I'm just back from a drone flying school that teaches on grass fields. They want 50 3D printed FPV quadcopters a year: 5-inch propellers, flown by radio from the picture of a nose camera. Their technician does the radio set-up and tuning.

Pupils crash, and one broken rotor support shouldn't end the day. It has to be changed at the field with hand keys, without soldering and without taking out the electronics. The craft lands on grass without separate landing gear. They fly on dry days up to 35 °C, and craft lie in the sun between lessons.

The school has these in stock, and they must fit:
- 6S battery packs, 25.2 V full, 75 x 38 x 38 mm, 220 g, XT60 plug
- digital camera, 19 mm wide, one M2 hole each side
- video transmitter, 30 x 29 x 13 mm, M2 on 20 x 20 mm
- video antenna on a 3 mm stem, which some of them sleeve to 4 mm
- GPS module, 20 mm square, 6.5 mm thick
- radio receiver, 16 x 10 x 4 mm, with a T antenna 53 mm across

Targets:
- 16 N of thrust per rotor at full throttle, in bursts of two seconds
- no more than 500 g without the pack
- an action camera of up to 140 g can be carried on a 20 mm strap
- it stores in a 350 mm square bay with the propellers on
- the nose camera can be set by hand anywhere from level to at least 35° up, and stays there in flight
- the GPS and the video antenna work best when they face the sky in fast forward flight, nose down

We are a small 3D-printing workshop. Our printers take neither rubbery materials nor fibre-filled nylon, and one person assembles everything by hand.

# The design

**What a flying lesson puts on the frame**

1. **Loads.** I estimate 470 g without the pack, of which the pack's tray and strap are 35 g. Pack and action camera bring it to 470 + 220 + 140 = 830 g, or 8.1 N, so each rotor hovers at 2.04 N. Full throttle is 16 N per rotor. A crash has no fixed load, so whatever breaks must be quick to change.

2. **Rotor spacing: 250 mm diagonal, a true X.** The discs then fill a 304 mm square.
   - The storage bay would allow 315 mm. The free arm would grow from 73 to 106 mm and, with the same section, bend three times as far.
   - At 220 mm the blades would sweep over the outer arm screws with little more than 1 mm to spare.
   - At 250 mm the discs start 61.5 mm from the centre, 4 mm beyond the plates' tips at 57.5 mm.

3. **Four separate arms between two plates.**
   - A one-piece frame loses: one broken arm would mean moving all the electronics.
   - A single 4 mm plate loses too. At the inner arm screw it would bend under 16 N x 88 mm = 1.4 N m, about 26 MPa over a 20 mm strip, at every full throttle.
   - Two plates with mid-planes 22 mm apart take the same moment as 64 N of push and pull.

4. **Pack below, action camera above.** The plates are 114 mm long. A 75 mm pack on top would leave 39 mm for the camera. Below, the pack lies in a printed tray between the arm screws' heads, which leave 46 mm for the tray's 43 mm. A strap round the plates' waist holds both, and the craft lands on the tray.
   - A bare pack would take every landing itself. The tray puts a 4 mm floor under it, 2 mm where the strap lies sunk, and a 3 mm wall at each end. The walls are 37 mm high, 1 mm less than the pack, so the strap grips the pack. An opening of 24 x 10 mm at the tail lets the pack's leads out, and the long sides are open above 8 mm lips.
   - Under an action camera, this strap would cross the camera's own at the waist. So it goes over the camera as well. A camera 71 mm wide and 55 mm high takes about 360 mm of its 400 mm.

**Arms that come off with their motors**

5. **Section.** Each arm is 18 mm deep and 17.6 mm wide, with bulged flanks and a 13 x 6.2 mm wire passage. Thrust gives 16 x 73.2 = 1,170 N mm at the outer inserts. With a modulus of about 730 mm³ that is 1.6 MPa, so stiffness and crashes govern.

6. **Plug inside the root.** A three-pole MR30 plug, 11.9 x 5.3 mm, passes through the arm. Spare lead folded into the passage lets the mated pair come out of the root as the arm is drawn off. Four M3 screws free the arm.

7. **Root.** Two rails on the bottom plate guide each arm and stop it at its holes. One root corner is bevelled, which makes two hands of arm. At the front left, a full corner would all but touch the capacitor's end; the bevel leaves 3.5 mm there.

8. **Bumpers.** A band wraps the outer half of each motor cup, held by the motor screws. Its middle feet reach 0.85 mm below the screw heads, so a dropped arm tip lands on them.

**Drive: torque, current and plugs**

9. **Motor.** I choose a 2207 outrunner of 1,750 rpm/V, driving the propeller directly.

| State | Torque | Motor current |
|---|---|---|
| Hover at 830 g | 0.02 N m | 3.7 A |
| Rated | 0.08 N m | 14.7 A |
| Full throttle, 34,000 rpm | 0.16 N m | 29 A |

   Full throttle is 0.16 x 3,560 rad/s = 570 W. An ideal 127 mm disc needs about 370 W for 16 N, so the thrust is plausible. The shaft's retaining screw and the lower of two 4 x 9 x 4 mm bearings carry it to the motor base, and four M3 screws pass 4 N each to the arm.

10. **One central speed controller.** Controllers out on the arms would be hit with them and would bring supply and signal wires across the joint. From the centre, only three motor leads cross.

**The bay between the plates**

11. **Stack.** Speed controller and flight controller stand on grommets on four M3 screws at 20 x 20 mm. The heads are sunk 0.55 mm into the belly, clear of the pack. The nuts end 1.8 mm under the top plate's inner face. A 2 mm recess makes that 3.8 mm, so the action camera's strap passes over them. Nineteen vents let air through.

12. **Nose.** The camera sits between two hoops and turns on its two M2 screws, which also clamp it. Ribs stop it at 0° and 40°. The lens stays inside the hoops' outline throughout.

13. **Tail.** One block holds the video antenna, the T antenna and the GPS mount. The antenna leans 32° aft and the GPS 25°, so both point up when the craft flies nose down. The block is open below and drops on over the battery leads.

**How each piece is made**

At 50 a year no mould is justified.
- **Plates:** ASA filament, which stands the sun. They print outer face down, so rails, posts and pads point up. The sunk screw seats are stepped to print as straight bridges.
- **Arms:** PA12 powder, lying flat so that the layers run lengthwise. The passage is open at both ends to blow the powder out.
- **Bumpers, camera guards, antenna block, GPS mount, pack tray:** PA12 powder. It is tough but not soft, so clips and clamps need slits and tongues to give.
- **Boards:** FR4 with reflowed parts, eight layers for the speed controller and six for the flight controller.

**Bought parts**
- motors, propellers, M5 locknuts
- 16 M3 and 10 M2 brass inserts, screws, nuts, grommets, cable ties
- a hook-and-loop strap, 20 x 400 mm, for pack and tray
- MR30 and XT60 plugs, and a 1,000 µF 35 V capacitor for the supply's spikes
- camera, transmitter, receiver, GPS and antennas, as the school stocks them

**Wiring**
- Two 14 AWG leads run from the XT60 to the speed controller, tied to the bottom plate so that a pull doesn't reach the solder. They are long enough for the unplugged XT60 to rest on the ground behind the tray.
- Three 20 AWG leads run inside each arm.
- An eight-core ribbon joins the boards. Transmitter, receiver and GPS have four cores each, and coaxial leads serve the camera and antennas.

**Assembly**
1. Melt in the inserts. Lock the stack screws to the bottom plate with plain nuts.
2. Lay on the speed controller with its plugs and capacitor soldered on; tie down capacitor and battery leads.
3. Build each arm with motor and bumper, mate its plug in the open, slide the arm home and fit its lower screws.
4. Fit flight controller, transmitter and the camera with its guards.
5. Drop on the tail block with its antennas and fit its lower screws, then drop the receiver into its posts.
6. Close with the top plate and fit its screws. Strap the tray under the belly.
7. Latch the GPS into its mount and screw that on. Fit the propellers last.

**Service.** For a broken arm, unplug the battery, take out four screws, draw the arm outward, part the plug and fit the spare.

**Check against the brief**

| Target | Verdict |
|---|---|
| 50 a year | One a week, without moulds. Print and assembly hours for one person aren't added up yet |
| 16 N per rotor | To be tested. Only a full pack gives it: 34,000 rpm takes 25.0 of its 25.2 V. If the school needs it later in a flight, the winding must change, and so must the motor plugs, as the current then passes their 30 A |
| 500 g without pack | To be weighed: the estimate of 470 g, with the pack's tray and strap, leaves 30 g |
| 140 g action camera, 20 mm strap | Met: the strap has 3.8 mm to pass, and hover takes a quarter of rated torque |
| 350 mm bay | Met: 304 mm |
| Camera level to 35° | Met: 0 to 40°; its grip in flight is to be tested |
| Antennas face the sky | Met at 25 to 32° nose down |
| Stocked parts fit | As drawn, but a bare 3 mm antenna stem must first be sleeved to 4 mm. The receiver's 0.1 mm play and the 16 mm assumed for the screening can under the GPS may need a trial print with the school's parts |
| Arm change at the field | No soldering: met. Parting the plug in the 18 mm gap with the top plate on: to be tested |
| Landing on grass | To be tested: it stands on the pack's tray, only 43 mm wide, which also takes the knocks. A dented lithium pack can catch fire, so no pupil flies before the tray has passed drop tests with a pack in it |
| Sun and 35 °C | Plates: ASA stands the light; their heat beside speed controller and transmitter must be worked out against its softening near 100 °C. PA12 parts in the sun, and the speed controller: to be tested |

**Weak spots, all still open**
- The speed controller may lose an estimated 23 W and depends on airflow in flight, which is not yet measured. If it runs hot with an action camera over the vents, it needs a heat sink.
- Four motors at full throttle draw 117 A through a 60 A battery plug. Its maker must confirm that for two-second bursts, or the school must agree to a larger plug on its packs or to less thrust.
- The motor plugs, rated 15 A steady and 30 A peak, have about 2% in hand on estimated currents. If the measured ones are higher, enlarge plug and passage, or the school must agree to less thrust.
- The arms' first bending mode is estimated at 175 to 200 Hz. Hover turns at 184 to 202 Hz, so the arms can resonate. Notch filters only clean the gyro's signal: the arm's section must change until its mode is clear of hover.
- PA12 bumpers cushion less than rubber would.
- There is no fuse or switch; pulling the battery plug is the only isolation. A short in a crash could start a fire, so I must ask the school about adding a fuse.

design.py (build123d, millimetres) builds the pieces and their assembly, and ends with product, the parts list, where each made piece names the folder of its shop programs. Its other words: bodies: what moves as one, the first standing still; joins: how the copies of a body hold; joints: a tree, each at 0 in the pose drawn; holds_by: the pair that keeps a setting, or hand, or load; flexible: thin and springy; stops: copies that meet at the end of a range; cables: drawn only; order: each copy with the way it comes from, and how far; show: about six seconds of the product at work; in_place: wound, tied or threaded where it sits; yearly: how many are made in a year; spec: the ratings, loads, sizes and flows of such a product; drives: what moves each axis; tools: tool points with their payload; balances: it walks, flies, swims or balances. Part 1 of 2:

FILE: design.py
"""Quadcopter, 5 inch. The nose points to -x, the left side is -y."""
import functools
import math

from build123d import *


# Frame; heights count from the bottom plate's underside
HOVER = 41  # the pack's tray stands on the ground
MOTOR_R = 125  # centre to each rotor axis, a true X
PLATE_T = 4
BAY_H = 18  # between the plates, and the depth of an arm
Z_TOP = PLATE_T + BAY_H
Z_MID = PLATE_T + BAY_H / 2
FRAME_H = Z_TOP + PLATE_T
ARM_ANGLES = {"front left": 225, "front right": 135, "rear right": 45, "rear left": 315}
ARM_SCREWS = (36.8, 51.8)  # along each arm, from the centre

# Fasteners
M3_CLEAR, M2_CLEAR = 3.4, 2.4
INSERT_L, INSERT_M3_D, INSERT_M2_D = 4, 4, 3  # the seats; the knurls, 4.5 and 3.2 across, melt into them and are left undrawn
INSERT_ROOM = 1  # behind an insert, for the melt
LEAD_IN = 0.3
BUTTON_HEADS = {2: (3.5, 1.3, 1.3), 3: (5.7, 1.65, 2)}  # head diameter, height, key
LOCKNUT_M2 = (4, 1.6, 2.2)  # across flats, hexagon, overall
NUT_M3, LOCKNUT_M3 = (5.5, 2.4), (5.5, 2.4, 4)

# Plates
NOSE_X, TAIL_X = -45, 69.3
WAIST_W, TAIL_W, ROOT_W = 42, 35, 19.5
LOBE_SHOULDER, LOBE_TIP, LOBE_TIP_W = 49, 57.5, 8.6  # along the arm
NOSE_NOTCH_X, NOSE_NOTCH_W, NOSE_NOTCH_R = -38, 21, 5.5
NOSE_EAR = ((-49, 15.5), (-40.3, 20))  # outer edge of the ear that carries a guard
TAIL_ROOT = (40.3, 20.2)
TAIL_NOTCH_X, TAIL_NOTCH_W, TAIL_NOTCH_R = 61, 12, 4.5
PLATE_CHAMFER = 1.8
TAIL_PAD_X, TAIL_PAD_H = 64, 2  # the plates thicken round the lying inserts
VENT_PITCH, VENT_CHAMFER = 13.1, 0.7
VENT_MID_X, VENT_MID_D, VENT_MID_N = -27.7, 6.8, 7
VENT_SIDE_X = -21.1
VENT_SIDE = ((10.2, 5.2), (10.6, 5.8), (10.8, 6), (10.8, 6), (10.6, 5.8), (10.2, 5.2))  # offset, diameter
RECESS = (34, 32, 2)  # under the top plate, for a stack 20 tall
GUARD_SCREW = (-40.9, 14.5)
TAIL_SCREW_Y, TAIL_SCREW_Z = 10.3, 3
KEY_X, KEY_Y, KEY_W, KEY_H, KEY_PLAY = (33, 51), 5.5, 2, 1, 0.1  # two rails on the bottom plate line each arm up and stop it at its holes
STACK_SINK, BRIDGE_STEP = (6.2, 2.2), 0.3  # the stack screws' heads lie below the belly's face, clear of the pack
NUT_COLLAR = (9, 1.5)

# Arm; its x runs from the frame's centre to the motor
ROOT_X, ROOT_FULL_X, BELLY_X, SHAFT_X = 31, 46, 58, 72  # the belly and the flats widen toward the root
ROOT_BEVEL = 5  # the corner toward the nose or tail bay: it makes hands A and B
ROOT_LEAD_IN = 1  # the root finds its way between the plates
ARM_W, ARM_FLAT = 17.6, 8
CUP_R, CUP_BORE_R, CUP_FLOOR = 16.2, 14.4, 4.5
CUP_FILLET = 2  # inside, round the floor
CUP_BLEND_R, CUP_TUCK = 14, 1.4  # blend into the shaft; the lower edge draws in
RIM_HIGH_X, RIM_TIP_H = 115, 7.4  # the rim falls from full height to the tip
PASSAGE_W, PASSAGE_H, PASSAGE_MOUTH = 13, 6.2, 0.8  # passes an MR30 plug
LEAD_RAMP = (97, 8)  # start and width of the ramp down to the motor base
SHAFT_RELIEF_D = 8
Z_SEAT = PLATE_T + CUP_FLOOR

# Bumper; heights count from the cup's underside
BUMPER_R, BUMPER_TOP, BUMPER_SOLE, BUMPER_SPAN = 18.8, 6.4, 2, 86
BUMPER_PLAY = 0.15
BUMPER_DISC_R = 11.5
BUMPER_FOOT, BUMPER_FOOT_R, BUMPER_HEEL_X = 4.5, (11.3, 14), (3, 9)  # the middle feet curve in under the cup to 0.85 below the screw heads
BUMPER_NOTCHES = ((0, 14, 15), (59, 6.5, 8), (-59, 6.5, 8))  # angle, width at the top and at the sole
BUMPER_NOTCH_TOP = 3

# Camera and guards
CAM_X, CAM_TILT, CAM_W = -54, 35, 19  # micro camera standard: 19 wide, one M2 a side
CAM_BACK, CAM_SHOULDER, CAM_FRONT = 7.5, 2.5, 10.6
LENS_D, LENS_L = 14, 5.5
CAM_COVER, CAM_SCOOP = 1.3, (3.6, 4.4)
CAM_THREAD = 4
GUARD_Y, GUARD_T = 10.5, 8.2
GUARD_CROWN, GUARD_WINDOW_EDGE = (1.3, 2.6), 0.6
CAM_RANGE, CAM_STOP = 40, (7, 4, 2.5)  # the rib that ends the tilt: reach, length, height
GUARD_LUG_X = -37
GUARD_OUTLINE = ((-41, 5, 2), (-48, 0, 3), (-60.5, 0, 2.5), (-70.9, 10.5, 8), (-70.9, 28.9, 15), (-49, 28.9, 9), (-41, 24, 2))  # x, z, radius
GUARD_WINDOW = ((-55.8, 8.2, 3), (-56.6, 3, 1.6), (-59.8, 3.4, 1.2), (-66.8, 11.4, 6), (-66.8, 25.6, 11.5), (-51, 25.6, 3), (-51.4, 17.6, 2.5), (-58.6, 17.6, 4.3), (-58.6, 11, 3.5))
GUARD_BOSS_D = (7.4, 6.2)
CAM_SCREW_SINK = 2

# Antenna block
BLOCK_X, BLOCK_CHAMFER = 80, 2.3
WINDOW_W, WINDOW_Z, WINDOW_R = 24.6, (6, 20), 1.5
PIVOT_X, PIVOT_Z, EAR_R = 88.4, 8.9, 3.3
CHIMNEY_TOP, CHIMNEY_LEAN = (87.6, 35.2), 32
CHIMNEY = ((0, 3.2, 3.2, 3.3), (-4, 3.6, 3.3, 3.6), (-8, 4.3, 3.4, 4.5), (-12, 5.7, 3.4, 7), (-16, 8.6, 2.6, 11))  # along, forward, aft, half width
STEM_D, CLAMP_SLIT, CLAMP_SLIT_L = 3, 1, 12
SLEEVE_D, CLAMP_PLAY = 4, 0.1  # the clamp takes a 4 mm stem, and a thinner one in heat-shrink sleeve
STEM_RELIEF = 0.4  # below the slit, where the bore cannot spring open
CLAMP_AT, CLAMP_R, CLAMP_W, CLAMP_SEAT = (4.2, -7.3), 2.8, 5.4, (4.9, 6)
CLAMP_NUT_R = 3.1
CLAMP_WEB = ((0, -1.5, 0), (3.1, -1.5, 0), (3.5, -4, 2), (6.2, -5.5, 0), (5.5, -9.6, 0), (3.4, -11, 1.5), (3, -13, 0), (0, -13, 0))  # aft, along, radius
T_AT, T_D, T_L = (73.7, 13.2), 2.6, 53

# Video antenna, along the chimney from its mouth
STEM_START, NECK_AT, CAP_AT, CAP_END, CAP_D = -17, 11.3, 13, 25.6, 11.8

# GPS and its mount; z = 0 is the patch antenna's face
GPS_AT, GPS_TILT = (97.5, 17.1), 25
PATCH, PATCH_T = 18, 4
GPS_BOARD, GPS_BOARD_T, GPS_T = 20, 0.8, 6.5
MOUNT_X, MOUNT_T, MOUNT_PLAY = (-12.5, 12.2), 8.2, 0.2
GPS_CAN = 16  # the screening can under its board
MOUNT_NOSE = (3.2, 3.6)  # the side walls fall away toward the block
FOLD_W, FOLD_Z = 17, 6.8  # with pack and tray off, the battery leads fold up into this relief, the plug lies behind it and the craft stands on its lower arm screws
TONGUE_ROOT, TONGUE_W, TONGUE_SLIT, MOUNT_BARB = 7, 7, 0.8, 1
LUG_R, LUG_T, LUG_GRIP = 3.6, (WINDOW_W - FOLD_W) / 2, 2

# Pack tray and its strap
PACK = (75, 38, 38)
TRAY_PLAY, TRAY_DEPTH = 0.5, PACK[2] - 1  # 1 lower than the pack, so that the strap grips the pack and not the walls
TRAY_T, TRAY_FLOOR, TRAY_CORNER = 3, 4, 8  # end walls, floor, and how far the ends return along the sides
TRAY_LIP = (2, 8)  # thickness and height along the sides
LEAD_GATE = (24, 10)  # the pack's leads leave at the tail, under the belly
STRAP, STRAP_SINK, STRAP_Y = (20, 1.5), 2, 24  # the waist is 23.8 to a side at the strap's edges

# Motor 2207; z = 0 is the mounting face, 16 x 16 standard: four M3 on a 16 circle
MOTOR_PCD = 16
BASE_T, BASE_HUB_D, BASE_LOBE_D, TUBE_D, TUBE_H = 3.5, 13, 6, 10.6, 13.6
CLIP_X, CLIP_W, CLIP_SLOT, LEAD_Z = (7, 11.3, 14.2), 7.4, (5.5, 1.8), 1.6  # the base's lead clip holds the leads 2 below the bell's rim
BEARING = (4, 9, 4)  # size 684
BEARING_RACE_D, BEARING_Z = 5.6, (1.6, 9.6)
STATOR_D, STATOR_H, STATOR_Z, TEETH, TOOTH_W = 22, 7, 5.6, 12, 1.5
COIL_R, COIL_WIRE, COIL_TURNS = (6.9, 10), 0.9, 5
POLES, MAGNET_W, AIR_GAP, MAGNET_R, FLUX_R = 14, 4.3, 0.2, 12.6, 13.1
BELL_D, BELL_Z, BELL_RIM, BELL_SEAT, BELL_SEAT_D = 27.2, 4.4, 15.8, 18, 11
SPOKE_PAIRS = 5
BELL_WINDOW = ((5.2, 0, 0.7), (11.2, -5.3, 0.6), (12.3, -1.9, 6), (12.3, 1.9, 6), (11.2, 5.3, 0.6))
BELL_SLOT = ((6, -1.5, 0.5), (12.3, -0.65, 0.5), (12.3, 0.65, 0.5), (6, 1.5, 0.5))
STUD_D, MOTOR_H, SHAFT_BORE = 5, 31.5, 2.8  # M5 propeller shaft
COLLAR_D, COLLAR_T = 8, 0.8  # on the shaft, under the propeller
BELL_ANGLES = {"front left": 52, "front right": 318, "rear right": 236, "rear left": 137}

# Propeller 5 x 4 x 3; z = 0 is the hub's underside
HUB_D, HUB_T, BLADES = 13, 6.4, 3
BLADE = ((5, 3.2, -2.6, 5, 1.2, 2.4), (10, 5.4, -2.3, 6, 0.7, 2.2), (15, 7.7, -3.6, 7.1, 0, 1.8), (20, 8.7, -4.7, 7.4, -0.3, 1.6),
         (27, 9, -4.5, 7.2, 0.1, 1.5), (35, 8.8, -3.8, 6.7, 0.9, 1.3), (45, 8, -2.9, 5.9, 1.8, 1.1), (54, 6.7, -2.1, 5.2, 2.5, 0.9),
         (59.5, 5.5, -1.7, 4.7, 2.9, 0.8), (62.2, 4, -1.5, 4.4, 3, 0.7), (63.5, 1.4, -1.2, 3.8, 3.1, 0.5))  # radius, edges' y, edges' z, thickness
PROP_ANGLES = {"front left": 4, "front right": 1, "rear right": 75, "rear left": 60}
CLOCKWISE, ANTICLOCKWISE = ("front left", "rear right"), ("front right", "rear left")
FLANGE_D, FLANGE_T, PROP_NUT_AF, PROP_NUT_HEX, PROP_NUT_H = 11.2, 1, 8, 4.2, 6
NUT_ANGLES = {"front left": 40, "front right": 50, "rear right": 30, "rear left": 20}

# Stack, on the 20 x 20 M3 standard
STACK_PITCH, BOARD_T, BOARD_R, BOARD_HOLE = 20, 1.6, 2, 4
GROMMET_D, GROMMET_FOOT, GROMMET_LIP = 6, 2.1, 1.2  # the feet meet between the boards
GROMMET_H = GROMMET_FOOT + BOARD_T + GROMMET_LIP
Z_GROMMETS = PLATE_T + NUT_M3[1] + GROMMET_H
Z_ESC = Z_GROMMETS - GROMMET_FOOT - BOARD_T
Z_FC = Z_GROMMETS + GROMMET_FOOT
STACK_SCREW_L = 18  # tips and nuts end 1.8 under the top plate, so that a strap passes over them
ESC_SIZE, FC_SIZE = (36, 40), (32, 32)
USB_Y, USB_PEGS, USB_LEGS = 12.3, (2.89, -2.6, 0.65), ((4.32, -3.1, 1.7), (4.32, 1.08, 1.4))  # USB-C socket: x, y from its centre, size
PHASE_X, PHASE_Y, PHASE_HOLE = (2.7, 8.1, 13.5), 18.4, 1.3  # motor pads
BATTERY_PAD, BATTERY_HOLE = (15, 3.4), 3.4
CAP_PADS, CAP_HOLE = ((-16, 7.4), (-16, 10.6)), 1.3  # plus, minus
CAN_D, CAN_L, CAN_AT, CAN_PITCH, CAN_STUB = 12.5, 20, (-29, 5), 5, (0.8, 1.5)  # 1000 uF 35 V
CRADLE_Y, CRADLE = (-12, 1), (12, 2.4, 3)  # two saddles for the can
Z_CAN = PLATE_T + CAN_D / 2

# Video transmitter on the 20 x 20 M2 standard, receiver and plugs
VTX_X, VTX_SIZE, VTX_PITCH, VTX_POSTS, VTX_SINK = 46.5, (30, 29, 13), 20, 25.5, 0.7
BOSS_D, BOSS_H = 6, 4  # the transmitter stands on four bosses, over the wires
RX_SIZE, RX_AT = (4, 16, 10), (66, 0, 13.2)
RX_POST, RX_WALL, RX_PLAY = 14.5, 1.1, 0.1  # it drops into two slotted posts this high, and the top plate shuts it in
TIE_W, TIE_T, TIE_HEAD = 2.5, 1, (4, 4.4, 3.2)
TIE_SLOT, TIE_SINK = (2, 3.5), 1.3  # the ties for capacitor and battery leads pass through the bottom plate and lie sunk in its belly
CAN_TIE_Y, CAN_TIE_SPAN, LEAD_TIE_X = -7, 8, 25
BATTERY_LEAD_D, MOTOR_LEAD_D = 3.5, 1.7  # 14 and 20 AWG
SADDLE_DROP, SADDLE_L = 2.6, 3.5  # the ledges that the T antenna is tied to
MR30_W, MR30_T, MR30_L, MR30_NOSE, MR30_PITCH, MR30_X = 11.9, 5.3, 8, 5, 3.5, 42
LEAD_WAVES, LEAD_SWING = (60, 70, 80, 90), 4.7  # spare lead folded into the arm, so that the motor plug draws right out of its root
XT60_W, XT60_T, XT60_L, XT60_PITCH, XT60_COVER = 15.6, 8, 14, 7.2, 11
XT60_COLLAR, XT60_STEP = 3, 0.2
XT60_AT, XT60_DROOP = (115.6, -27.9), 50  # unplugged, it rests on the ground behind the tray

# Supply and drives
PACK_VOLTS, MOTOR_KV = 25.2, 1750  # a full 6S pack, and the winding for it
RATED_TORQUE, PEAK_TORQUE, TOP_RPM, FULL_THRUST = 0.08, 0.16, 34000, 16
AMPS_PER_NM = MOTOR_KV * math.pi / 30

ON_BASE = (Align.CENTER, Align.CENTER, Align.MIN)
HANGING = (Align.CENTER, Align.CENTER, Align.MAX)


def turned(x, y, angle):
    c, s = math.cos(math.radians(angle)), math.sin(math.radians(angle))
    return x * c - y * s, x * s + y * c


def rounded_outline(corners):
    """A face through corners (x, y, radius)."""
    if sum(a[0] * b[1] - b[0] * a[1] for a, b in zip(corners, [*corners[1:], corners[0]])) < 0:
        corners = corners[::-1]
    face = Face(Wire.make_polygon([(x, y) for x, y, _ in corners]))
    for x, y, radius in corners:
        if radius:
            face = face.fillet_2d(radius, [face.vertices().sort_by_distance((x, y, 0))[0]])
    return face


def both_sides(x, y):
    return [(x, -y), (x, y)]


def square_pattern(x, pitch):
    return [(x + i * pitch / 2, j * pitch / 2) for i in (-1, 1) for j in (-1, 1)]


ARM_HOLES = [turned(r, 0, angle) for angle in ARM_ANGLES.values() for r in ARM_SCREWS]
MOTOR_HOLES = [turned(MOTOR_PCD / 2, 0, 45 + 90 * k) for k in range(4)]
STACK_HOLES = square_pattern(0, STACK_PITCH)
VTX_HOLES = square_pattern(VTX_X, VTX_PITCH)
TAIL_SCREWS = [(y, z) for z in (TAIL_SCREW_Z, FRAME_H - TAIL_SCREW_Z) for y in (-TAIL_SCREW_Y, TAIL_SCREW_Y)]
VENTS = [(VENT_MID_X + k * VENT_PITCH, 0, VENT_MID_D) for k in range(VENT_MID_N)] + [
    (VENT_SIDE_X + k * VENT_PITCH, side * y, d) for side in (-1, 1) for k, (y, d) in enumerate(VENT_SIDE)]
CHIMNEY_PLANE = Plane((CHIMNEY_TOP[0], 0, CHIMNEY_TOP[1])).rotated((0, CHIMNEY_LEAN, 0))
GPS_PLANE = Plane((GPS_AT[0], 0, GPS_AT[1])).rotated((0, GPS_TILT, 0))


# Printed pieces
def plate_blank():
    """What both plates share: inner face on z = 0, chamfered outer face on top, pads, notch and insert seats at the tail."""
    lobe = [(*turned(LOBE_TIP, -LOBE_TIP_W / 2, 45), 4), (*turned(LOBE_TIP, LOBE_TIP_W / 2, 45), 4),
            (*turned(LOBE_SHOULDER, ROOT_W / 2, 45), 10), (WAIST_W / 2 - ROOT_W / math.sqrt(2), WAIST_W / 2, 8)]
    half = [(TAIL_X + 4, TAIL_W / 2 - 0.4, 0), (*TAIL_ROOT, 9), *lobe, *[(-x, y, r) for x, y, r in lobe[::-1]],
            (*NOSE_EAR[1], 3.5), (*NOSE_EAR[0], 0), (NOSE_EAR[0][0], NOSE_NOTCH_W / 2, 0), (NOSE_NOTCH_X, NOSE_NOTCH_W / 2, NOSE_NOTCH_R)]
    outline = rounded_outline(half + [(x, -y, r) for x, y, r in half[::-1]])
    with BuildPart() as plate:
        with BuildSketch(Plane.XY.offset(-TAIL_PAD_H)):
            add(outline)
        extrude(amount=PLATE_T + TAIL_PAD_H)
        chamfer(plate.faces().sort_by(Axis.Z)[-1].edges(), PLATE_CHAMFER)
        with BuildSketch(Plane.XZ):  # square ends, and the ramp up to the tail pad
            Polygon((NOSE_X, 0), (TAIL_PAD_X - TAIL_PAD_H, 0), (TAIL_PAD_X, -TAIL_PAD_H), (TAIL_X, -TAIL_PAD_H),
                    (TAIL_X, PLATE_T + 1), (NOSE_X, PLATE_T + 1), align=None)
        extrude(amount=LOBE_TIP, both=True, mode=Mode.INTERSECT)
        with BuildSketch(Plane.XY.offset(-TAIL_PAD_H)):
            with Locations((TAIL_X, 0)):
                RectangleRounded(2 * (TAIL_X - TAIL_NOTCH_X), TAIL_NOTCH_W, TAIL_NOTCH_R)
        extrude(amount=PLATE_T + TAIL_PAD_H, mode=Mode.SUBTRACT)
        chamfer([e for e in plate.faces().sort_by(Axis.Z)[-1].edges()
                 if e.center().X > TAIL_NOTCH_X - 1 and abs(e.center().Y) < TAIL_NOTCH_W / 2 + 0.1], VENT_CHAMFER)
        with Locations(*[(x, y, PLATE_T) for x, y in ARM_HOLES]):
            CounterSinkHole(M3_CLEAR / 2, M3_CLEAR / 2 + LEAD_IN, counter_sink_angle=90)
        with Locations(*[Plane.YZ.offset(TAIL_X) * Pos(y, PLATE_T - TAIL_SCREW_Z) for y in (-TAIL_SCREW_Y, TAIL_SCREW_Y)]):
            CounterSinkHole(INSERT_M2_D / 2, INSERT_M2_D / 2 + LEAD_IN, INSERT_L + INSERT_ROOM, 90)
    return plate.part


def over_receiver(z, top):
    """The places, either side of the tail notch, of what holds the receiver's ends, and the size of each block."""
    inner, outer = TAIL_NOTCH_W / 2 + 0.2, RX_SIZE[1] / 2 + RX_PLAY + RX_WALL
    return [(x, y, z) for x, y in both_sides(RX_AT[0], (inner + outer) / 2)], (RX_SIZE[0] + 2 * (RX_PLAY + RX_WALL), outer - inner, top - z)


def make_top_plate():
    blank = plate_blank()
    lugs, lug = over_receiver(RX_AT[2] + RX_SIZE[2] / 2 + RX_PLAY - Z_TOP, 0)
    with BuildPart() as plate:
        add(blank)
        with Locations(*lugs):
            Box(*lug, align=ON_BASE)
        with BuildSketch():  # its sloping sides let a strap slide past
            RectangleRounded(*RECESS[:2], 4)
        extrude(amount=RECESS[2], taper=45, mode=Mode.SUBTRACT)
        for x, y, d in VENTS:
            with Locations((x, y, PLATE_T)):
                CounterSinkHole(d / 2, d / 2 + VENT_CHAMFER, counter_sink_angle=90)
        with Locations(*[(x, y, PLATE_T) for x, y in both_sides(*GUARD_SCREW)]):
            Hole(M2_CLEAR / 2)
    return plate.part


def make_bottom_plate():
    blank = Pos(0, 0, PLATE_T) * Rot(180, 0, 0) * plate_blank()
    posts, post = over_receiver(PLATE_T, RX_POST)
    with BuildPart() as plate:
        add(blank)
        with BuildSketch(Plane.XY.offset(PLATE_T)):  # rails for the arms
            with PolarLocations(sum(KEY_X) / 2, len(ARM_ANGLES), 45):
                with Locations(*both_sides(0, KEY_Y)):
                    SlotOverall(KEY_X[1] - KEY_X[0], KEY_W)
        extrude(amount=KEY_H)
        with Locations(*[(CAN_AT[0], y, PLATE_T) for y in CRADLE_Y]):
            Box(*CRADLE, align=ON_BASE)
        with Locations(Plane.XZ.offset(CAN_L / 2 - CAN_AT[1]) * Pos(CAN_AT[0], Z_CAN + 0.05)):
            Cylinder(CAN_D / 2, CAN_L, mode=Mode.SUBTRACT)
        with Locations(*posts):
            Box(*post, align=ON_BASE)
        with BuildSketch(Plane.XY.offset(RX_AT[2] - RX_SIZE[2] / 2)):
            with Locations(RX_AT[:2]):
                Rectangle(RX_SIZE[0] + 2 * RX_PLAY, RX_SIZE[1] + 2 * RX_PLAY)
        extrude(amount=RX_SIZE[2], mode=Mode.SUBTRACT)
        for at, span in ((Pos(CAN_AT[0], CAN_TIE_Y), CAN_TIE_SPAN), (Pos(LEAD_TIE_X, 0) * Rot(0, 0, 90), 2 * BATTERY_LEAD_D)):
            with Locations(at):
                Box(span, TIE_SLOT[1], TIE_SINK, align=ON_BASE, mode=Mode.SUBTRACT)
                with GridLocations(span + TIE_SLOT[0], 0, 2, 1):
                    Box(*TIE_SLOT, PLATE_T, align=ON_BASE, mode=Mode.SUBTRACT)
        with Locations(*[(x, y, PLATE_T) for x, y in VTX_HOLES]):
            Cylinder(BOSS_D / 2, BOSS_H, align=ON_BASE)
            with Locations((0, 0, BOSS_H)):
                CounterSinkHole(INSERT_M2_D / 2, INSERT_M2_D / 2 + LEAD_IN, INSERT_L + INSERT_ROOM, 90)
        with Locations(*[(x, y, PLATE_T) for x, y in both_sides(*GUARD_SCREW)]):
            CounterSinkHole(INSERT_M2_D / 2, INSERT_M2_D / 2 + LEAD_IN, counter_sink_angle=90)
        with BuildSketch(Plane.XY.offset(PLATE_T)):  # collars keep the stud nuts from turning
            with Locations(*STACK_HOLES):
                Circle(NUT_COLLAR[0] / 2)
                RegularPolygon(NUT_M3[0] / 2 + 0.1, 6, major_radius=False, mode=Mode.SUBTRACT)
        extrude(amount=NUT_COLLAR[1])
        with Locations(Plane.XY.rotated((180, 0, 0))):
            with Locations(*STACK_HOLES):
                CounterBoreHole(M3_CLEAR / 2, STACK_SINK[0] / 2, STACK_SINK[1])
        with BuildSketch(Plane.XY.offset(STACK_SINK[1])):  # a slot, then a square: each seat prints as straight bridges
            with Locations(*STACK_HOLES):
                Circle(STACK_SINK[0] / 2)
            Rectangle(2 * STACK_PITCH, STACK_PITCH + M3_CLEAR, mode=Mode.INTERSECT)
            Rectangle(2 * STACK_PITCH, STACK_PITCH - M3_CLEAR, mode=Mode.SUBTRACT)
        extrude(amount=BRIDGE_STEP, mode=Mode.SUBTRACT)
        with Locations(*[(x, y, STACK_SINK[1]) for x, y in STACK_HOLES]):
            Box(M3_CLEAR, M3_CLEAR, 2 * BRIDGE_STEP, align=ON_BASE, mode=Mode.SUBTRACT)
    return plate.part


def blended(x, half):
    """Half width of a strip that runs into the motor cup through the blend radius."""
    start = MOTOR_R - math.sqrt((CUP_R + CUP_BLEND_R) ** 2 - (half + CUP_BLEND_R) ** 2)
    end = MOTOR_R - (MOTOR_R - start) * CUP_R / (CUP_R + CUP_BLEND_R)
    if x <= start:
        return half
    if x <= end:
        return half + CUP_BLEND_R - math.sqrt(CUP_BLEND_R ** 2 - (x - start) ** 2)
    return math.sqrt(CUP_R ** 2 - (x - MOTOR_R) ** 2)


def eased(x, start, end):
    t = min(max((x - start) / (end - start), 0), 1)
    return t ** 3 * (4 - 3 * t)


def arm_section(x):
    """Square at the root, an ellipse with a flat top and bottom along the shaft, square again in the cup."""
    belly = blended(x, ARM_W / 2) + eased(x, BELLY_X, ROOT_FULL_X) * (ROOT_W - ARM_W) / 2
    flat = blended(x, ARM_FLAT / 2) + eased(x, SHAFT_X, ROOT_FULL_X) * (ROOT_W - ARM_FLAT) / 2
    tuck = CUP_TUCK * eased(x, MOTOR_R - CUP_R - CUP_BLEND_R / 2, MOTOR_R - CUP_R / 2)
    heights = [k * 1.06 / 5 for k in range(-5, 6)]
    flank = [(belly - (belly - flat) * (0.7 * h ** 2 + 0.3 * h ** 4) - tuck * min(h, 0) ** 6, (1 + h) * BAY_H / 2) for h in heights]
    right, left = ([Vector(x, side * y, z) for y, z in flank[::side]] for side in (1, -1))
    steps = list(range(len(heights)))
    return Wire([Edge.make_spline(right, parameters=steps), Edge.make_line(right[-1], left[0]),
                 Edge.make_spline(left, parameters=steps), Edge.make_line(left[-1], right[0])])


@functools.cache
def make_arm_a():
    stations = 40
    skin = Solid.make_loft([arm_section(ROOT_X + (MOTOR_R - ROOT_X) * k / stations) for k in range(stations + 1)])
    half_end = split(Face(arm_section(MOTOR_R)), Plane.XZ)
    bore = rounded_outline([(MOTOR_R, CUP_FLOOR, 0), (MOTOR_R + CUP_BORE_R, CUP_FLOOR, CUP_FILLET), (MOTOR_R + CUP_BORE_R, BAY_H + 1, 0), (MOTOR_R, BAY_H + 1, 0)])
    with BuildPart() as arm:
        add(skin)
        revolve(half_end, Axis((MOTOR_R, 0, 0), (0, 0, 1)), 180)
        with BuildSketch(Plane.XZ):  # flat top and bottom, chamfered root, falling rim
            slope = (BAY_H - RIM_TIP_H) / (MOTOR_R + CUP_R - RIM_HIGH_X)
            Polygon((ROOT_X - 1, ROOT_LEAD_IN + 1), (ROOT_X + ROOT_LEAD_IN, 0), (MOTOR_R + CUP_R + 1, 0), (MOTOR_R + CUP_R + 1, RIM_TIP_H - slope), (RIM_HIGH_X, BAY_H),
                    (ROOT_X + ROOT_LEAD_IN, BAY_H), (ROOT_X - 1, BAY_H - ROOT_LEAD_IN - 1), align=None)
        extrude(amount=2 * CUP_R, both=True, mode=Mode.INTERSECT)
        with BuildSketch():
            Polygon((ROOT_X - 1, ROOT_BEVEL + 1 - ROOT_W / 2), (ROOT_X - 1, -1 - ROOT_W / 2), (ROOT_X + ROOT_BEVEL + 1, -1 - ROOT_W / 2), align=None)
        extrude(amount=BAY_H, mode=Mode.SUBTRACT)
        with BuildSketch(Plane.XZ):
            add(bore)
        revolve(axis=Axis((MOTOR_R, 0, 0), (0, 0, 1)), mode=Mode.SUBTRACT)
        with Locations((MOTOR_R, 0, CUP_FLOOR)):
            Hole(SHAFT_RELIEF_D / 2)
            with Locations(*MOTOR_HOLES):
                Hole(M3_CLEAR / 2)
        with BuildSketch(Plane.YZ.offset(ROOT_X)):  # wire passage
            with Locations((0, BAY_H / 2)):
                SlotOverall(PASSAGE_W, PASSAGE_H)
        extrude(amount=MOTOR_R - ROOT_X - CUP_BORE_R / 2, mode=Mode.SUBTRACT)
        with BuildSketch(Plane.YZ.offset(ROOT_X - 1)):  # its flared mouth
            with Locations((0, BAY_H / 2)):
                SlotOverall(PASSAGE_W + 2 * (PASSAGE_MOUTH + 1), PASSAGE_H + 2 * (PASSAGE_MOUTH + 1))
        extrude(amount=PASSAGE_MOUTH + 1.5, taper=45, mode=Mode.SUBTRACT)
        with BuildSketch():  # grooves for the bottom plate's rails, open at the root
            with Locations(*both_sides(ROOT_X, KEY_Y)):
                SlotOverall(2 * (KEY_X[1] + KEY_PLAY - ROOT_X), KEY_W + 2 * KEY_PLAY)
        extrude(amount=KEY_H + 3 * KEY_PLAY, mode=Mode.SUBTRACT)
        with BuildSketch(Plane.XZ):
            Polygon((LEAD_RAMP[0], (BAY_H - PASSAGE_H) / 2 + 0.3), (MOTOR_R - CUP_BORE_R - 3, CUP_FLOOR), (MOTOR_R - CUP_BORE_R / 2, CUP_FLOOR),
                    (MOTOR_R - CUP_BORE_R / 2, BAY_H / 2), (LEAD_RAMP[0], BAY_H / 2), align=None)
        extrude(amount=LEAD_RAMP[1] / 2, both=True, mode=Mode.SUBTRACT)
        with Locations(Plane.XY.offset(BAY_H), Plane.XY.rotated((180, 0, 0))):  # insert seats
            with Locations(*[(x, 0) for x in ARM_SCREWS]):
                CounterSinkHole(INSERT_M3_D / 2, INSERT_M3_D / 2 + LEAD_IN, INSERT_L + INSERT_ROOM, 90)
    return arm.part


def make_arm_b():
    hand_a = make_arm_a()
    with BuildPart() as arm:
        add(hand_a)
        mirror(about=Plane.XZ, mode=Mode.REPLACE)
    return arm.part


def make_bumper():
    inner = CUP_R + BUMPER_PLAY
    band = rounded_outline([(BUMPER_FOOT_R[0], -BUMPER_FOOT, 0.5), (BUMPER_FOOT_R[1], -BUMPER_FOOT, 2.5), (BUMPER_R, 0.8, 5), (BUMPER_R, BUMPER_TOP, 2.1),
                            (inner, BUMPER_TOP, 0), (inner, CUP_TUCK + 0.5, 0), (inner - CUP_TUCK, 0, 0), (BUMPER_FOOT_R[0], 0, 0)])
    notches = [rounded_outline([(-sole / 2, -BUMPER_FOOT - 0.5, 0), (sole / 2, -BUMPER_FOOT - 0.5, 0), (top / 2, BUMPER_NOTCH_TOP, 2), (-top / 2, BUMPER_NOTCH_TOP, 2)])
               for _, top, sole in BUMPER_NOTCHES]
    corner = rounded_outline([(0, BUMPER_TOP - 4.5, 0), (0, BUMPER_TOP + 0.2, 4.2), (4.5, BUMPER_TOP + 0.2, 0), (4.5, BUMPER_TOP + 1, 0), (-2, BUMPER_TOP + 1, 0), (-2, BUMPER_TOP - 4.5, 0)])
    with BuildPart() as bumper:
        with BuildSketch(Plane.XZ.rotated((0, 0, -BUMPER_SPAN))):
            add(band)
        revolve(revolution_arc=2 * BUMPER_SPAN)
        for (angle, _, _), notch in zip(BUMPER_NOTCHES, notches):  # they leave four feet
            with BuildSketch(Plane.YZ.rotated((0, 0, angle))):
                add(notch)
            extrude(amount=BUMPER_R + 1, mode=Mode.SUBTRACT)
        with BuildSketch(Plane.XZ):  # the outer two rise to the disc
            Polygon((0, -BUMPER_FOOT - 1), (BUMPER_HEEL_X[1] + 1, -BUMPER_FOOT - 1), (BUMPER_HEEL_X[0], -BUMPER_SOLE), (0, -BUMPER_SOLE), align=None)
        extrude(amount=BUMPER_R, both=True, mode=Mode.SUBTRACT)
        with BuildSketch(Plane.YZ.rotated((0, 0, -BUMPER_SPAN - 0.5))):  # rounded ends
            add(corner)
        end = extrude(amount=BUMPER_R + 1, mode=Mode.SUBTRACT)
        mirror(end, Plane.XZ, mode=Mode.SUBTRACT)
        Cylinder(BUMPER_DISC_R, BUMPER_SOLE, align=HANGING)
        Hole(SHAFT_RELIEF_D / 2)
        with Locations(*MOTOR_HOLES):
            Hole(M3_CLEAR / 2)
    return bumper.part


@functools.cache
def make_guard_left():
    """In the frame's coordinates."""
    hoop, window = rounded_outline(GUARD_OUTLINE), rounded_outline(GUARD_WINDOW)
    inside = Plane.XZ.offset(GUARD_Y)
    with BuildPart() as guard:
        with BuildSketch(inside):
            add(hoop)
        extrude(amount=GUARD_T)
        for end in (0, -1):
            face = guard.faces().filter_by(Plane.XZ).sort_by(Axis.Y)[end]
            chamfer(face.edges(), *GUARD_CROWN, reference=face)
        split(bisect_by=Plane.YZ.offset(NOSE_X), keep=Keep.BOTTOM)
        with BuildSketch(inside):  # the lug between the plates
            with Locations((NOSE_X, Z_MID)):
                Rectangle(GUARD_LUG_X - NOSE_X, BAY_H, align=(Align.MIN, Align.CENTER))
        extrude(amount=GUARD_T)
        with BuildSketch(inside):
            add(window)
        extrude(amount=GUARD_T, mode=Mode.SUBTRACT)
        chamfer([e for face in guard.faces().filter_by(Plane.XZ) for wire in face.inner_wires() for e in wire.edges()], GUARD_WINDOW_EDGE)
        with BuildSketch(inside.shift_origin((CAM_X, -GUARD_Y, Z_MID))):  # the camera's back meets it at both ends of the tilt
            top = turned(CAM_BACK, CAM_STOP[0], -CAM_RANGE)
            Polygon((CAM_BACK, -CAM_STOP[0]), (CAM_BACK + CAM_STOP[1], -CAM_STOP[0]), (CAM_BACK + CAM_STOP[1], top[1]), top,
                    (CAM_BACK, -CAM_BACK * math.tan(math.radians(CAM_RANGE / 2))), align=None)
        extrude(amount=-CAM_STOP[2])
        with Locations(inside * Pos(CAM_X, Z_MID)):
            Cone(GUARD_BOSS_D[1] / 2, GUARD_BOSS_D[0] / 2, GUARD_Y - CAM_W / 2, align=HANGING)  # bears on the camera
            with Locations((0, 0, GUARD_T)):
                CounterBoreHole(M2_CLEAR / 2, 2.2, CAM_SCREW_SINK)
        with Locations((GUARD_SCREW[0], -GUARD_SCREW[1], Z_TOP)):
            CounterSinkHole(M2_CLEAR / 2, M2_CLEAR / 2 + LEAD_IN, counter_sink_angle=90)
    return guard.part


def make_guard_right():
    left = make_guard_left()
    with BuildPart() as guard:
        add(left)
        mirror(about=Plane.XZ, mode=Mode.REPLACE)
    return guard.part


def make_antenna_block():
    """In the frame's coordinates."""
    front = Plane.YZ.offset(TAIL_X)
    side, top = TAIL_W / 2, FRAME_H - BLOCK_CHAMFER
    half = [(side - BLOCK_CHAMFER, 0, 0), (side, BLOCK_CHAMFER, 1.5), (side, top, 2), (side - BLOCK_CHAMFER, FRAME_H, 2)]
    shell = rounded_outline(half + [(-y, z, r) for y, z, r in half[::-1]])
    ear = rounded_outline([(BLOCK_X - 2, 0, 0), (BLOCK_X + 3, PIVOT_Z - EAR_R - 1, 6), (PIVOT_X + EAR_R, PIVOT_Z - EAR_R + 0.3, EAR_R - 0.4),
                           (PIVOT_X + EAR_R, PIVOT_Z + EAR_R, EAR_R - 0.1), (BLOCK_X + 1, PIVOT_Z + EAR_R, 5.5), (BLOCK_X, WINDOW_Z[1], 0), (BLOCK_X - 2, WINDOW_Z[1], 0)])
    clamp, web, bore = CHIMNEY_PLANE * Pos(CLAMP_AT[0], 0, CLAMP_AT[1]) * Rot(90, 0, 0), rounded_outline(CLAMP_WEB), SLEEVE_D + CLAMP_PLAY
    with BuildPart() as block:
        with BuildSketch(Plane.XZ.offset(WINDOW_W / 2), Plane.XZ.offset(-side)):  # ears for the GPS mount
            add(ear)
        extrude(amount=side - WINDOW_W / 2)
        with BuildSketch(front):
            add(shell)
        extrude(amount=PIVOT_X + 2 * EAR_R - TAIL_X, mode=Mode.INTERSECT)
        with BuildSketch(front):
            add(shell)
        extrude(amount=BLOCK_X - TAIL_X)
        for along, forward, aft, across in CHIMNEY:
            with BuildSketch(CHIMNEY_PLANE.offset(along)):
                with Locations(((aft - forward) / 2, 0)):
                    Ellipse((aft + forward) / 2, across)
        loft()
        with BuildSketch(Plane(CHIMNEY_PLANE * Rot(90, 0, 0))):  # the web that blends the clamp's boss into the chimney
            add(web)
        extrude(amount=CLAMP_W / 2 - 0.5, both=True)
        with Locations(clamp):
            Cylinder(CLAMP_R, CLAMP_W)
            with Locations((0, 0, CLAMP_W / 2)):  # seat of the clamp screw
                Cylinder(CLAMP_SEAT[0] / 2, CLAMP_SEAT[1], align=ON_BASE, mode=Mode.SUBTRACT)
            Hole(M2_CLEAR / 2)
        with BuildSketch(Plane(clamp).offset(-CLAMP_W / 2)):  # pocket that holds its locknut
            Circle(CLAMP_NUT_R)
        extrude(amount=-LOCKNUT_M2[1])
        with BuildSketch(Plane(clamp).offset(-CLAMP_W / 2)):
            RegularPolygon(LOCKNUT_M2[0] / 2 + 0.1, 6, major_radius=False)
        extrude(amount=-CLAMP_SEAT[1], mode=Mode.SUBTRACT)
        with BuildSketch(front):
            with Locations((0, sum(WINDOW_Z) / 2)):
                RectangleRounded(WINDOW_W, WINDOW_Z[1] - WINDOW_Z[0], WINDOW_R)
            Rectangle(TAIL_NOTCH_W, sum(WINDOW_Z))  # open below, so that it drops on over the battery leads
        extrude(amount=PIVOT_X - TAIL_X, mode=Mode.SUBTRACT)
        with BuildSketch(Plane.XZ.offset(WINDOW_W / 2 - SADDLE_L), Plane.XZ.offset(-WINDOW_W / 2)):
            with Locations((T_AT[0], T_AT[1] - SADDLE_DROP)):
                Circle(T_D / 2)
                Rectangle(T_D, SADDLE_DROP - 1.1, align=(Align.CENTER, Align.MIN))
        extrude(amount=SADDLE_L)
        with Locations(CHIMNEY_PLANE):
            CounterSinkHole(bore / 2, bore / 2 + LEAD_IN, STEM_D - STEM_START, 90)
            Box(2 * CLAMP_AT[0], CLAMP_SLIT, CLAMP_SLIT_L, align=(Align.MIN, Align.CENTER, Align.MAX), mode=Mode.SUBTRACT)
        with Locations(CHIMNEY_PLANE.offset(1 - CLAMP_SLIT_L)):
            Cylinder((SLEEVE_D + STEM_RELIEF) / 2, 1 + STEM_D - STEM_START - CLAMP_SLIT_L, align=HANGING, mode=Mode.SUBTRACT)
        with Locations(Plane.XZ):
            with Locations((PIVOT_X, PIVOT_Z)):
                Hole(M2_CLEAR / 2)
            with Locations(T_AT):
                Hole(T_D / 2 + 0.1)
        with Locations(*[front * Pos(y, z) for y, z in TAIL_SCREWS]):
            Cylinder(M2_CLEAR / 2, BLOCK_X - TAIL_X, align=ON_BASE, mode=Mode.SUBTRACT)
    return block.part


def make_gps_mount():
    pivot = GPS_PLANE.to_local_coords(Vector(PIVOT_X, 0, PIVOT_Z))
    back, length = sum(MOUNT_X) / 2, MOUNT_X[1] - MOUNT_X[0]
    keel = rounded_outline([(MOUNT_X[0] + 1.5, 1 - MOUNT_T, 0), (MOUNT_X[0] + 1.5, -MOUNT_T, 0), (pivot.X - LUG_R + 0.8, pivot.Z - LUG_R, LUG_R), (pivot.X + LUG_R - 0.8, pivot.Z - LUG_R, LUG_R),
                            (pivot.X + LUG_R + 1.2, -MOUNT_T - 1, 2.5), (pivot.X + 11, -MOUNT_T, 0), (pivot.X + 11, 1 - MOUNT_T, 0)])
    nose = rounded_outline([(MOUNT_X[0] - 1, 1, 0), (MOUNT_X[0] + MOUNT_NOSE[0] + 3, 1, 0), (MOUNT_X[0] + MOUNT_NOSE[0] + 3, 0, 0), (MOUNT_X[0] + MOUNT_NOSE[0], 0, 2),
                            (MOUNT_X[0], -MOUNT_NOSE[1], 0), (MOUNT_X[0] - 1, -MOUNT_NOSE[1], 0)])
    with BuildPart() as mount:
        with Locations((back, 0)):
            Box(length, WINDOW_W, MOUNT_T, align=HANGING)
        fillet(mount.edges().filter_by(Axis.Y).group_by(Axis.X)[-1].sort_by(Axis.Z)[0], 3)
        chamfer([e for e in mount.faces().sort_by(Axis.Z)[-1].edges() if e.center().X > MOUNT_X[0] + 1], 1)
        with BuildSketch(Plane.XZ.offset(WINDOW_W / 2 - LUG_T)):
            add(keel)
        lug = extrude(amount=LUG_T)
        mirror(lug, Plane.XZ)
        with BuildSketch(Plane.XZ):
            add(nose)
        extrude(amount=WINDOW_W, both=True, mode=Mode.SUBTRACT)
        for width, top, bottom in ((PATCH, 0, PATCH_T), (GPS_BOARD, PATCH_T - MOUNT_PLAY, PATCH_T + GPS_BOARD_T + MOUNT_PLAY), (GPS_CAN, PATCH_T, GPS_T)):
            with BuildSketch(Plane.XY.offset(-top)):  # patch, board and can slide in from the front
                side = width / 2 + MOUNT_PLAY
                wall = [(side if top else width / 2, side), (-GPS_BOARD / 2, side), (MOUNT_X[0], side + 0.4)]
                Polygon(*wall, *[(x, -y) for x, y in wall[::-1]], align=None)
            extrude(amount=top - bottom, mode=Mode.SUBTRACT)
        with Locations(GPS_PLANE.location.inverse() * Pos(GPS_AT[0], 0, FOLD_Z)):
            Box(2 * length, FOLD_W, MOUNT_T, align=HANGING, mode=Mode.SUBTRACT)
        with Locations(*[(x, y, -GPS_T) for x, y in both_sides(TONGUE_ROOT, (TONGUE_W + TONGUE_SLIT) / 2)]):
            Box(length, TONGUE_SLIT, MOUNT_T - GPS_T, align=(Align.MAX, Align.CENTER, Align.MAX), mode=Mode.SUBTRACT)
        with BuildSketch(Plane.XZ):  # the tongue's square barb rises in front of the can; a fingernail on its ramp lets go
            catch = -GPS_CAN / 2 - MOUNT_PLAY / 2
            Polygon((MOUNT_X[0], -GPS_T), (catch, -GPS_T), (catch, MOUNT_BARB - GPS_T), (catch - 1, MOUNT_BARB - GPS_T), align=None)
        extrude(amount=TONGUE_W / 2, both=True)
        with Locations(Plane.XZ * Pos(pivot.X, pivot.Z)):
            Hole(M2_CLEAR / 2)
        with BuildSketch(Plane.XZ):  # pockets that hold the locknuts
            with Locations((pivot.X, pivot.Z)):
                RegularPolygon(LOCKNUT_M2[0] / 2 + 0.1, 6, major_radius=False)
        extrude(amount=WINDOW_W / 2 - LUG_GRIP, both=True, mode=Mode.SUBTRACT)
    return mount.part


def make_pack_tray():
    """In the frame's coordinates, drawn up to the belly with no pack in it."""
    length, width = PACK[0] + 2 * TRAY_PLAY, PACK[1] + 2 * TRAY_PLAY
    with BuildPart() as tray:
        Box(length + 2 * TRAY_T, width + 2 * TRAY_LIP[0], TRAY_DEPTH + TRAY_FLOOR, align=HANGING)
        fillet(tray.edges().filter_by(Axis.Y).group_by(Axis.Z)[0], TRAY_T)
        Box(length, width, TRAY_DEPTH, align=HANGING, mode=Mode.SUBTRACT)
        Box(length - 2 * TRAY_CORNER, 2 * width, TRAY_DEPTH - TRAY_LIP[1], align=HANGING, mode=Mode.SUBTRACT)
        with Locations((length / 2, 0, 0)):
            Box(3 * TRAY_T, *LEAD_GATE, align=HANGING, mode=Mode.SUBTRACT)
        with Locations((0, 0, -TRAY_DEPTH - TRAY_FLOOR)):  # the strap lies sunk, so that the craft lands on the tray
            Box(STRAP[0] + 1, 2 * width, STRAP_SINK, align=ON_BASE, mode=Mode.SUBTRACT)
    return tray.part


# Circuit boards
def board_blank(size, holes=()):
    with BuildPart() as board:
        with BuildSketch():
            RectangleRounded(*size, BOARD_R)
            with Locations(*STACK_HOLES):
                Circle(BOARD_HOLE / 2, mode=Mode.SUBTRACT)
            for x, y, d in holes:
                with Locations((x, y)):
                    Circle(d / 2, mode=Mode.SUBTRACT)
        extrude(amount=BOARD_T)
    return board.part


def make_speed_controller():
    motor_pads = [(side * x, y, PHASE_HOLE) for along in PHASE_X for x, y in both_sides(along, PHASE_Y) for side in (-1, 1)]
    return board_blank(ESC_SIZE, motor_pads + [(x, y, CAP_HOLE) for x, y in CAP_PADS] + [(x, y, BATTERY_HOLE) for x, y in both_sides(*BATTERY_PAD)])


def make_flight_controller():
    blank = board_blank(FC_SIZE, [(side * USB_PEGS[0], USB_Y + USB_PEGS[1], USB_PEGS[2]) for side in (-1, 1)])
    with BuildPart() as board:
        add(blank)
        with BuildSketch():
            for x, y, length in USB_LEGS:
                with Locations((-x, USB_Y + y), (x, USB_Y + y)):
                    SlotOverall(length, 0.6, rotation=90)
        extrude(amount=BOARD_T, mode=Mode.SUBTRACT)
    return board.part


# The bought motor, part by part
def make_motor_base():
    with BuildPart() as base:
        with BuildSketch() as cross:
            Circle(BASE_HUB_D / 2)
            for angle in (45, 135):
                SlotCenterToCenter(MOTOR_PCD, BASE_LOBE_D, rotation=angle)
            with Locations(*MOTOR_HOLES):
                Circle(1.5, mode=Mode.SUBTRACT)
        extrude(amount=BASE_T)
        with BuildSketch():  # the lead clip reaches out past the bell
            Circle(CLIP_X[2])
            Rectangle(2 * CLIP_X[2], CLIP_W, align=(Align.MAX, Align.CENTER), mode=Mode.INTERSECT)
        extrude(amount=BASE_T)
        with Locations((-CLIP_X[0], 0, LEAD_Z - CLIP_SLOT[1] / 2)):
            Box(CLIP_X[2], *CLIP_SLOT, align=(Align.MAX, Align.CENTER, Align.MIN), mode=Mode.SUBTRACT)
            Box(CLIP_X[1] - CLIP_X[0], CLIP_SLOT[0], BASE_T, align=(Align.MAX, Align.CENTER, Align.MIN), mode=Mode.SUBTRACT)
        Cylinder(TUBE_D / 2, TUBE_H, align=ON_BASE)
        Cylinder(TUBE_D / 2 + 0.6, STATOR_Z, align=ON_BASE)  # the stator's shoulder
        Hole(BEARING[1] / 2 - 0.6)
        Cylinder(BEARING[1] / 2, BEARING_Z[0] + BEARING[2], align=ON_BASE, mode=Mode.SUBTRACT)
        with Locations((0, 0, BEARING_Z[1])):
            Cylinder(BEARING[1] / 2, BEARING[2], align=ON_BASE, mode=Mode.SUBTRACT)
    return base.part


def make_motor_stator():
    with BuildPart() as stator:
        with BuildSketch(Plane.XY.offset(STATOR_Z)):
            Circle(STATOR_D / 2)
            Circle(COIL_R[1] + 0.2, mode=Mode.SUBTRACT)
            with PolarLocations(STATOR_D / 2, TEETH, 180 / TEETH):
                Rectangle(3, 1.2, mode=Mode.SUBTRACT)  # slot openings
            with PolarLocations((STATOR_D + TUBE_D) / 4, TEETH):
                Rectangle((STATOR_D - TUBE_D) / 2 - 0.6, TOOTH_W)
            Circle(COIL_R[0] - 0.3)
            Circle(TUBE_D / 2, mode=Mode.SUBTRACT)
        extrude(amount=STATOR_H)
    return stator.part

def make_motor_windings():
    with BuildPart() as coil:
        with BuildSketch(Plane.YZ.offset(COIL_R[0])):
            with Locations((0, STATOR_Z + STATOR_H / 2)):
                SlotOverall(STATOR_H + 3, TOOTH_W + 2 * COIL_WIRE, rotation=90)
                Rectangle(TOOTH_W, STATOR_H, mode=Mode.SUBTRACT)
        extrude(amount=COIL_R[1] - COIL_R[0])
        for k in range(1, COIL_TURNS):  # between the turns
            with BuildSketch(Plane.YZ.offset(COIL_R[0] + k * (COIL_R[1] - COIL_R[0]) / COIL_TURNS)):
                with Locations((0, STATOR_Z + STATOR_H + 2)):
                    Rectangle(2 * TOOTH_W + 2 * COIL_WIRE, 2.4)
            extrude(amount=0.07, both=True, mode=Mode.SUBTRACT)
    with BuildPart() as windings:
        with PolarLocations(0, TEETH):
            add(coil.part)
        with Locations((0, 0, STATOR_Z - 1.2)):  # the wires that link the coils
            Cylinder(COIL_R[0] + 0.8, 0.8, align=ON_BASE)
            Cylinder(COIL_R[0] - 0.4, 0.8, align=ON_BASE, mode=Mode.SUBTRACT)
    return windings.part


def ring(outer, inner, height):
    with BuildPart() as part:
        Cylinder(outer / 2, height, align=ON_BASE)
        Hole(inner / 2)
    return part.part


def make_motor_bearing_outer():
    return ring(BEARING[1], BEARING_RACE_D + 0.1, BEARING[2])


def make_motor_bearing_inner():
    return ring(BEARING_RACE_D, BEARING[0], BEARING[2])


def make_motor_bell():
    windows = [rounded_outline(BELL_WINDOW), rounded_outline(BELL_SLOT)]
    with BuildPart() as bell:
        with BuildSketch(Plane.XZ):
            Polygon((BEARING[0] / 2, TUBE_H), (BEARING_RACE_D / 2, TUBE_H), (3.6, 15.2), (BELL_SEAT_D / 2, 15.8), (12.3, 14.6), (FLUX_R, TUBE_H), (FLUX_R, BELL_Z),
                    (BELL_D / 2, BELL_Z), (BELL_D / 2, BELL_RIM - 0.6), (BELL_D / 2 - 0.6, BELL_RIM), (12, BELL_RIM), (BELL_SEAT_D / 2, BELL_SEAT - 0.6),
                    (BELL_SEAT_D / 2, BELL_SEAT), (COLLAR_D / 2, BELL_SEAT), (COLLAR_D / 2, BELL_SEAT - COLLAR_T), (BEARING[0] / 2, BELL_SEAT - COLLAR_T), align=None)
        revolve()
        with BuildSketch(Plane.XY.offset(TUBE_H)):
            for window, start in zip(windows, (0, 180 / SPOKE_PAIRS)):
                with PolarLocations(0, SPOKE_PAIRS, start):
                    add(window)
        extrude(amount=BELL_SEAT - TUBE_H, mode=Mode.SUBTRACT)
    return bell.part


def make_motor_magnets():
    with BuildPart() as magnets:
        with BuildSketch(Plane.XY.offset(STATOR_Z)):
            with PolarLocations(MAGNET_R, POLES):
                Rectangle(4, MAGNET_W)
            Circle(MAGNET_R, mode=Mode.INTERSECT)
            Circle(STATOR_D / 2 + AIR_GAP, mode=Mode.SUBTRACT)
        extrude(amount=STATOR_H)
        with BuildSketch(Plane.XY.offset(BELL_Z)):  # steel flux ring
            Circle(FLUX_R)
            Circle(MAGNET_R, mode=Mode.SUBTRACT)
        extrude(amount=TUBE_H - BELL_Z)
    return magnets.part


def make_motor_shaft():
    with BuildPart() as shaft:
        with Locations((0, 0, BEARING_Z[0])):
            Cylinder(BEARING[0] / 2, BELL_SEAT - BEARING_Z[0], align=ON_BASE)
        with Locations((0, 0, BELL_SEAT)):
            Cylinder(COLLAR_D / 2, COLLAR_T, align=HANGING)
            Cylinder(STUD_D / 2, MOTOR_H - BELL_SEAT, align=ON_BASE)
        chamfer(shaft.edges().group_by(Axis.Z)[-1], 0.4)
        with Locations((0, 0, MOTOR_H)):
            CounterSinkHole(SHAFT_BORE / 2, SHAFT_BORE / 2 + LEAD_IN, counter_sink_angle=90)
    return shaft.part


def make_motor_retainer():
    with BuildPart() as screw:
        with Locations((0, 0, BEARING_Z[0])):
            Cylinder(BEARING_RACE_D / 2, 1.3, align=HANGING)
            Cylinder(SHAFT_BORE / 2, 4, align=ON_BASE)
        with BuildSketch():
            RegularPolygon(0.75, 6, major_radius=False)
        extrude(amount=BEARING_Z[0], mode=Mode.SUBTRACT)
    return screw.part


# Other bought pieces
def blade_section(r, y_lead, y_trail, z_lead, z_trail, thickness):
    """A cambered aerofoil across the blade."""
    lead, chord = Vector(r, y_lead, z_lead), Vector(0, y_trail - y_lead, z_trail - z_lead)
    up = Vector(0, chord.Z, -chord.Y).normalized()
    stations = ((0, 0.06), (0.06, 0.3), (0.2, 0.47), (0.4, 0.5), (0.7, 0.32), (1, 0.08))
    skins = [[lead + chord * t + up * (0.18 * chord.length * t * (1 - t) + side * half * thickness) for t, half in stations] for side in (1, -1)]
    steps = [0, 0.1, 0.25, 0.43, 0.72, 1]
    return Wire([Edge.make_spline(skins[0], parameters=steps), Edge.make_line(skins[0][-1], skins[1][-1]),
                 Edge.make_spline(skins[1], parameters=steps), Edge.make_line(skins[1][0], skins[0][0])])


@functools.cache
def make_propeller_ccw():
    blade = Solid.make_loft([blade_section(*row) for row in BLADE])
    with BuildPart() as propeller:
        Cylinder(HUB_D / 2, HUB_T, align=ON_BASE)
        chamfer(propeller.edges().filter_by(GeomType.CIRCLE), LEAD_IN)
        with PolarLocations(0, BLADES):
            add(blade)
        Hole(STUD_D / 2 + 0.03)
    return propeller.part


def make_propeller_cw():
    other = make_propeller_ccw()
    with BuildPart() as propeller:
        add(other)
        mirror(about=Plane.XZ, mode=Mode.REPLACE)
    return propeller.part


def nut(d, flats, hexagon, height=0, flange=None):
    """A hexagon nut, with the collar of a nylon insert up to height and a flange (diameter, thickness)."""
    corner = flats / math.sqrt(3)
    with BuildPart() as part:
        with BuildSketch():
            RegularPolygon(corner, 6)
        extrude(amount=hexagon)
        with BuildSketch(Plane.XZ):
            Polygon((0, 0), (flats / 2, 0), (corner + 0.1, flats / 14), (corner + 0.1, hexagon - flats / 14), (flats / 2 - 0.05, hexagon), (0, hexagon), align=None)
        revolve(mode=Mode.INTERSECT)
        if height:
            Cylinder(0.47 * flats, height, align=ON_BASE)
            fillet(part.edges().group_by(Axis.Z)[-1], flats / 10)
        if flange:
            with BuildSketch(Plane.XZ):
                Polygon((0, 0), (flange[0] / 2, 0), (flange[0] / 2, 0.7 * flange[1]), (flats / 2 - 0.3, 1.6 * flange[1]), (0, 1.6 * flange[1]), align=None)
            revolve()
        Hole(d / 2)
    return part.part


def make_propeller_nut():
    return nut(STUD_D, PROP_NUT_AF, PROP_NUT_HEX, PROP_NUT_H, (FLANGE_D, FLANGE_T))


def make_stack_nut():
    return nut(3, *LOCKNUT_M3)


def make_stud_nut():
    return nut(3, *NUT_M3)


def make_locknut():
    return nut(2, *LOCKNUT_M2)


def make_button_screw(d, length):
    head, height, key = BUTTON_HEADS[d]
    with BuildPart() as screw:
        with BuildSketch(Plane.XZ):
            with BuildLine():
                Polyline((0.7 * key, height), (0, height), (0, -length), (0.38 * d, -length), (d / 2, 0.12 * d - length), (d / 2, 0), (head / 2, 0), (head / 2, 0.2 * height))
                RadiusArc((head / 2, 0.2 * height), (0.7 * key, height), -0.55 * head)
            make_face()
        revolve()
        with BuildSketch(Plane.XY.offset(height)):
            RegularPolygon(key / 2, 6, major_radius=False)
        extrude(amount=-0.7 * height, mode=Mode.SUBTRACT)
    return screw.part


def make_camera_screw():
    with BuildPart() as screw:
        Cylinder(1.9, 2, align=ON_BASE)
        chamfer(screw.edges().group_by(Axis.Z)[-1], 0.15)
        Cylinder(1, 10, align=HANGING)
        chamfer(screw.edges().group_by(Axis.Z)[0], 0.24)
        with BuildSketch(Plane.XY.offset(2)):
            RegularPolygon(0.75, 6, major_radius=False)
        extrude(amount=-1.1, mode=Mode.SUBTRACT)
    return screw.part


def make_insert(d, outer):
    with BuildPart() as insert:
        Cylinder(outer / 2, INSERT_L, align=HANGING)
        Hole(d / 2)
    return insert.part


def make_grommet():
    with BuildPart() as grommet:
        Cylinder(GROMMET_D / 2, GROMMET_FOOT, align=ON_BASE)
        with Locations((0, 0, GROMMET_H)):
            Cylinder(GROMMET_D / 2, GROMMET_LIP, align=HANGING)
        chamfer(grommet.edges().group_by(Axis.Z)[0] + grommet.edges().group_by(Axis.Z)[-1], LEAD_IN)
        Cylinder(BOARD_HOLE / 2, GROMMET_H, align=ON_BASE)
        Hole(1.52)
    return grommet.part


def make_camera():
    """The origin is the tilt axis; it looks along -x."""
    with BuildPart() as camera:
        for x, size in ((CAM_BACK, CAM_W), (CAM_BACK - 4.5, CAM_W), (-CAM_SHOULDER, CAM_W - 4.5)):
            with BuildSketch(Plane.YZ.offset(x)):
                RectangleRounded(size, size, 2.5)
        loft(ruled=True)
        with Locations((0.5, 0, 0)):  # ribs on the sides and top
            Box(2 * CAM_SHOULDER + 0.6, CAM_W, 5)
            Box(2 * CAM_SHOULDER + 0.6, 4.5, CAM_W - 1.4)
        with BuildSketch(Plane.YZ.offset(-CAM_SHOULDER + 0.3)):  # scoops beside the top rib
            with GridLocations(CAM_SCOOP[0] + 4.5, CAM_W, 2, 2):
                RectangleRounded(*CAM_SCOOP, 0.6)
        extrude(amount=CAM_BACK - 4.5 + CAM_SHOULDER - 0.8, mode=Mode.SUBTRACT)
        with BuildSketch(Plane.YZ.offset(CAM_BACK - CAM_COVER)):  # seam of the back cover
            Rectangle(CAM_W + 1, CAM_W + 1)
            RectangleRounded(CAM_W - 0.6, CAM_W - 0.6, 2.2, mode=Mode.SUBTRACT)
        extrude(amount=-0.3, mode=Mode.SUBTRACT)
        with Locations((CAM_BACK, 0, 0)):  # notches in its edge
            with Locations(*[(0, y, z) for y in (-CAM_W / 4, CAM_W / 4) for z in (-CAM_W / 2, CAM_W / 2)]):
                Box(2 * CAM_COVER, 2, 2, mode=Mode.SUBTRACT)
        with BuildSketch(Plane.YZ.offset(-CAM_SHOULDER)):  # knurled lock ring
            Circle(LENS_D / 2 - 0.2)
            with PolarLocations(LENS_D / 2, 24):
                Rectangle(1, 0.6, mode=Mode.SUBTRACT)
        extrude(amount=-1.6)
        with BuildSketch(Plane.YZ.offset(-CAM_SHOULDER)):
            Circle(6)  # M12 lens barrel
        extrude(amount=CAM_SHOULDER + LENS_L - CAM_FRONT)
        with BuildSketch(Plane.YZ.offset(-CAM_FRONT)):
            Circle(LENS_D / 2)
        extrude(amount=LENS_L)
        chamfer(camera.edges().group_by(Axis.X)[0], 0.6)
        with Locations(Plane.YZ.offset(-CAM_FRONT)):
            Cone(4.4, 3.6, 0.8, align=ON_BASE, mode=Mode.SUBTRACT)
        with Locations(Plane.XZ.offset(CAM_W / 2), Plane.ZX.offset(CAM_W / 2)):
            Hole(1, CAM_THREAD)
    return camera.part
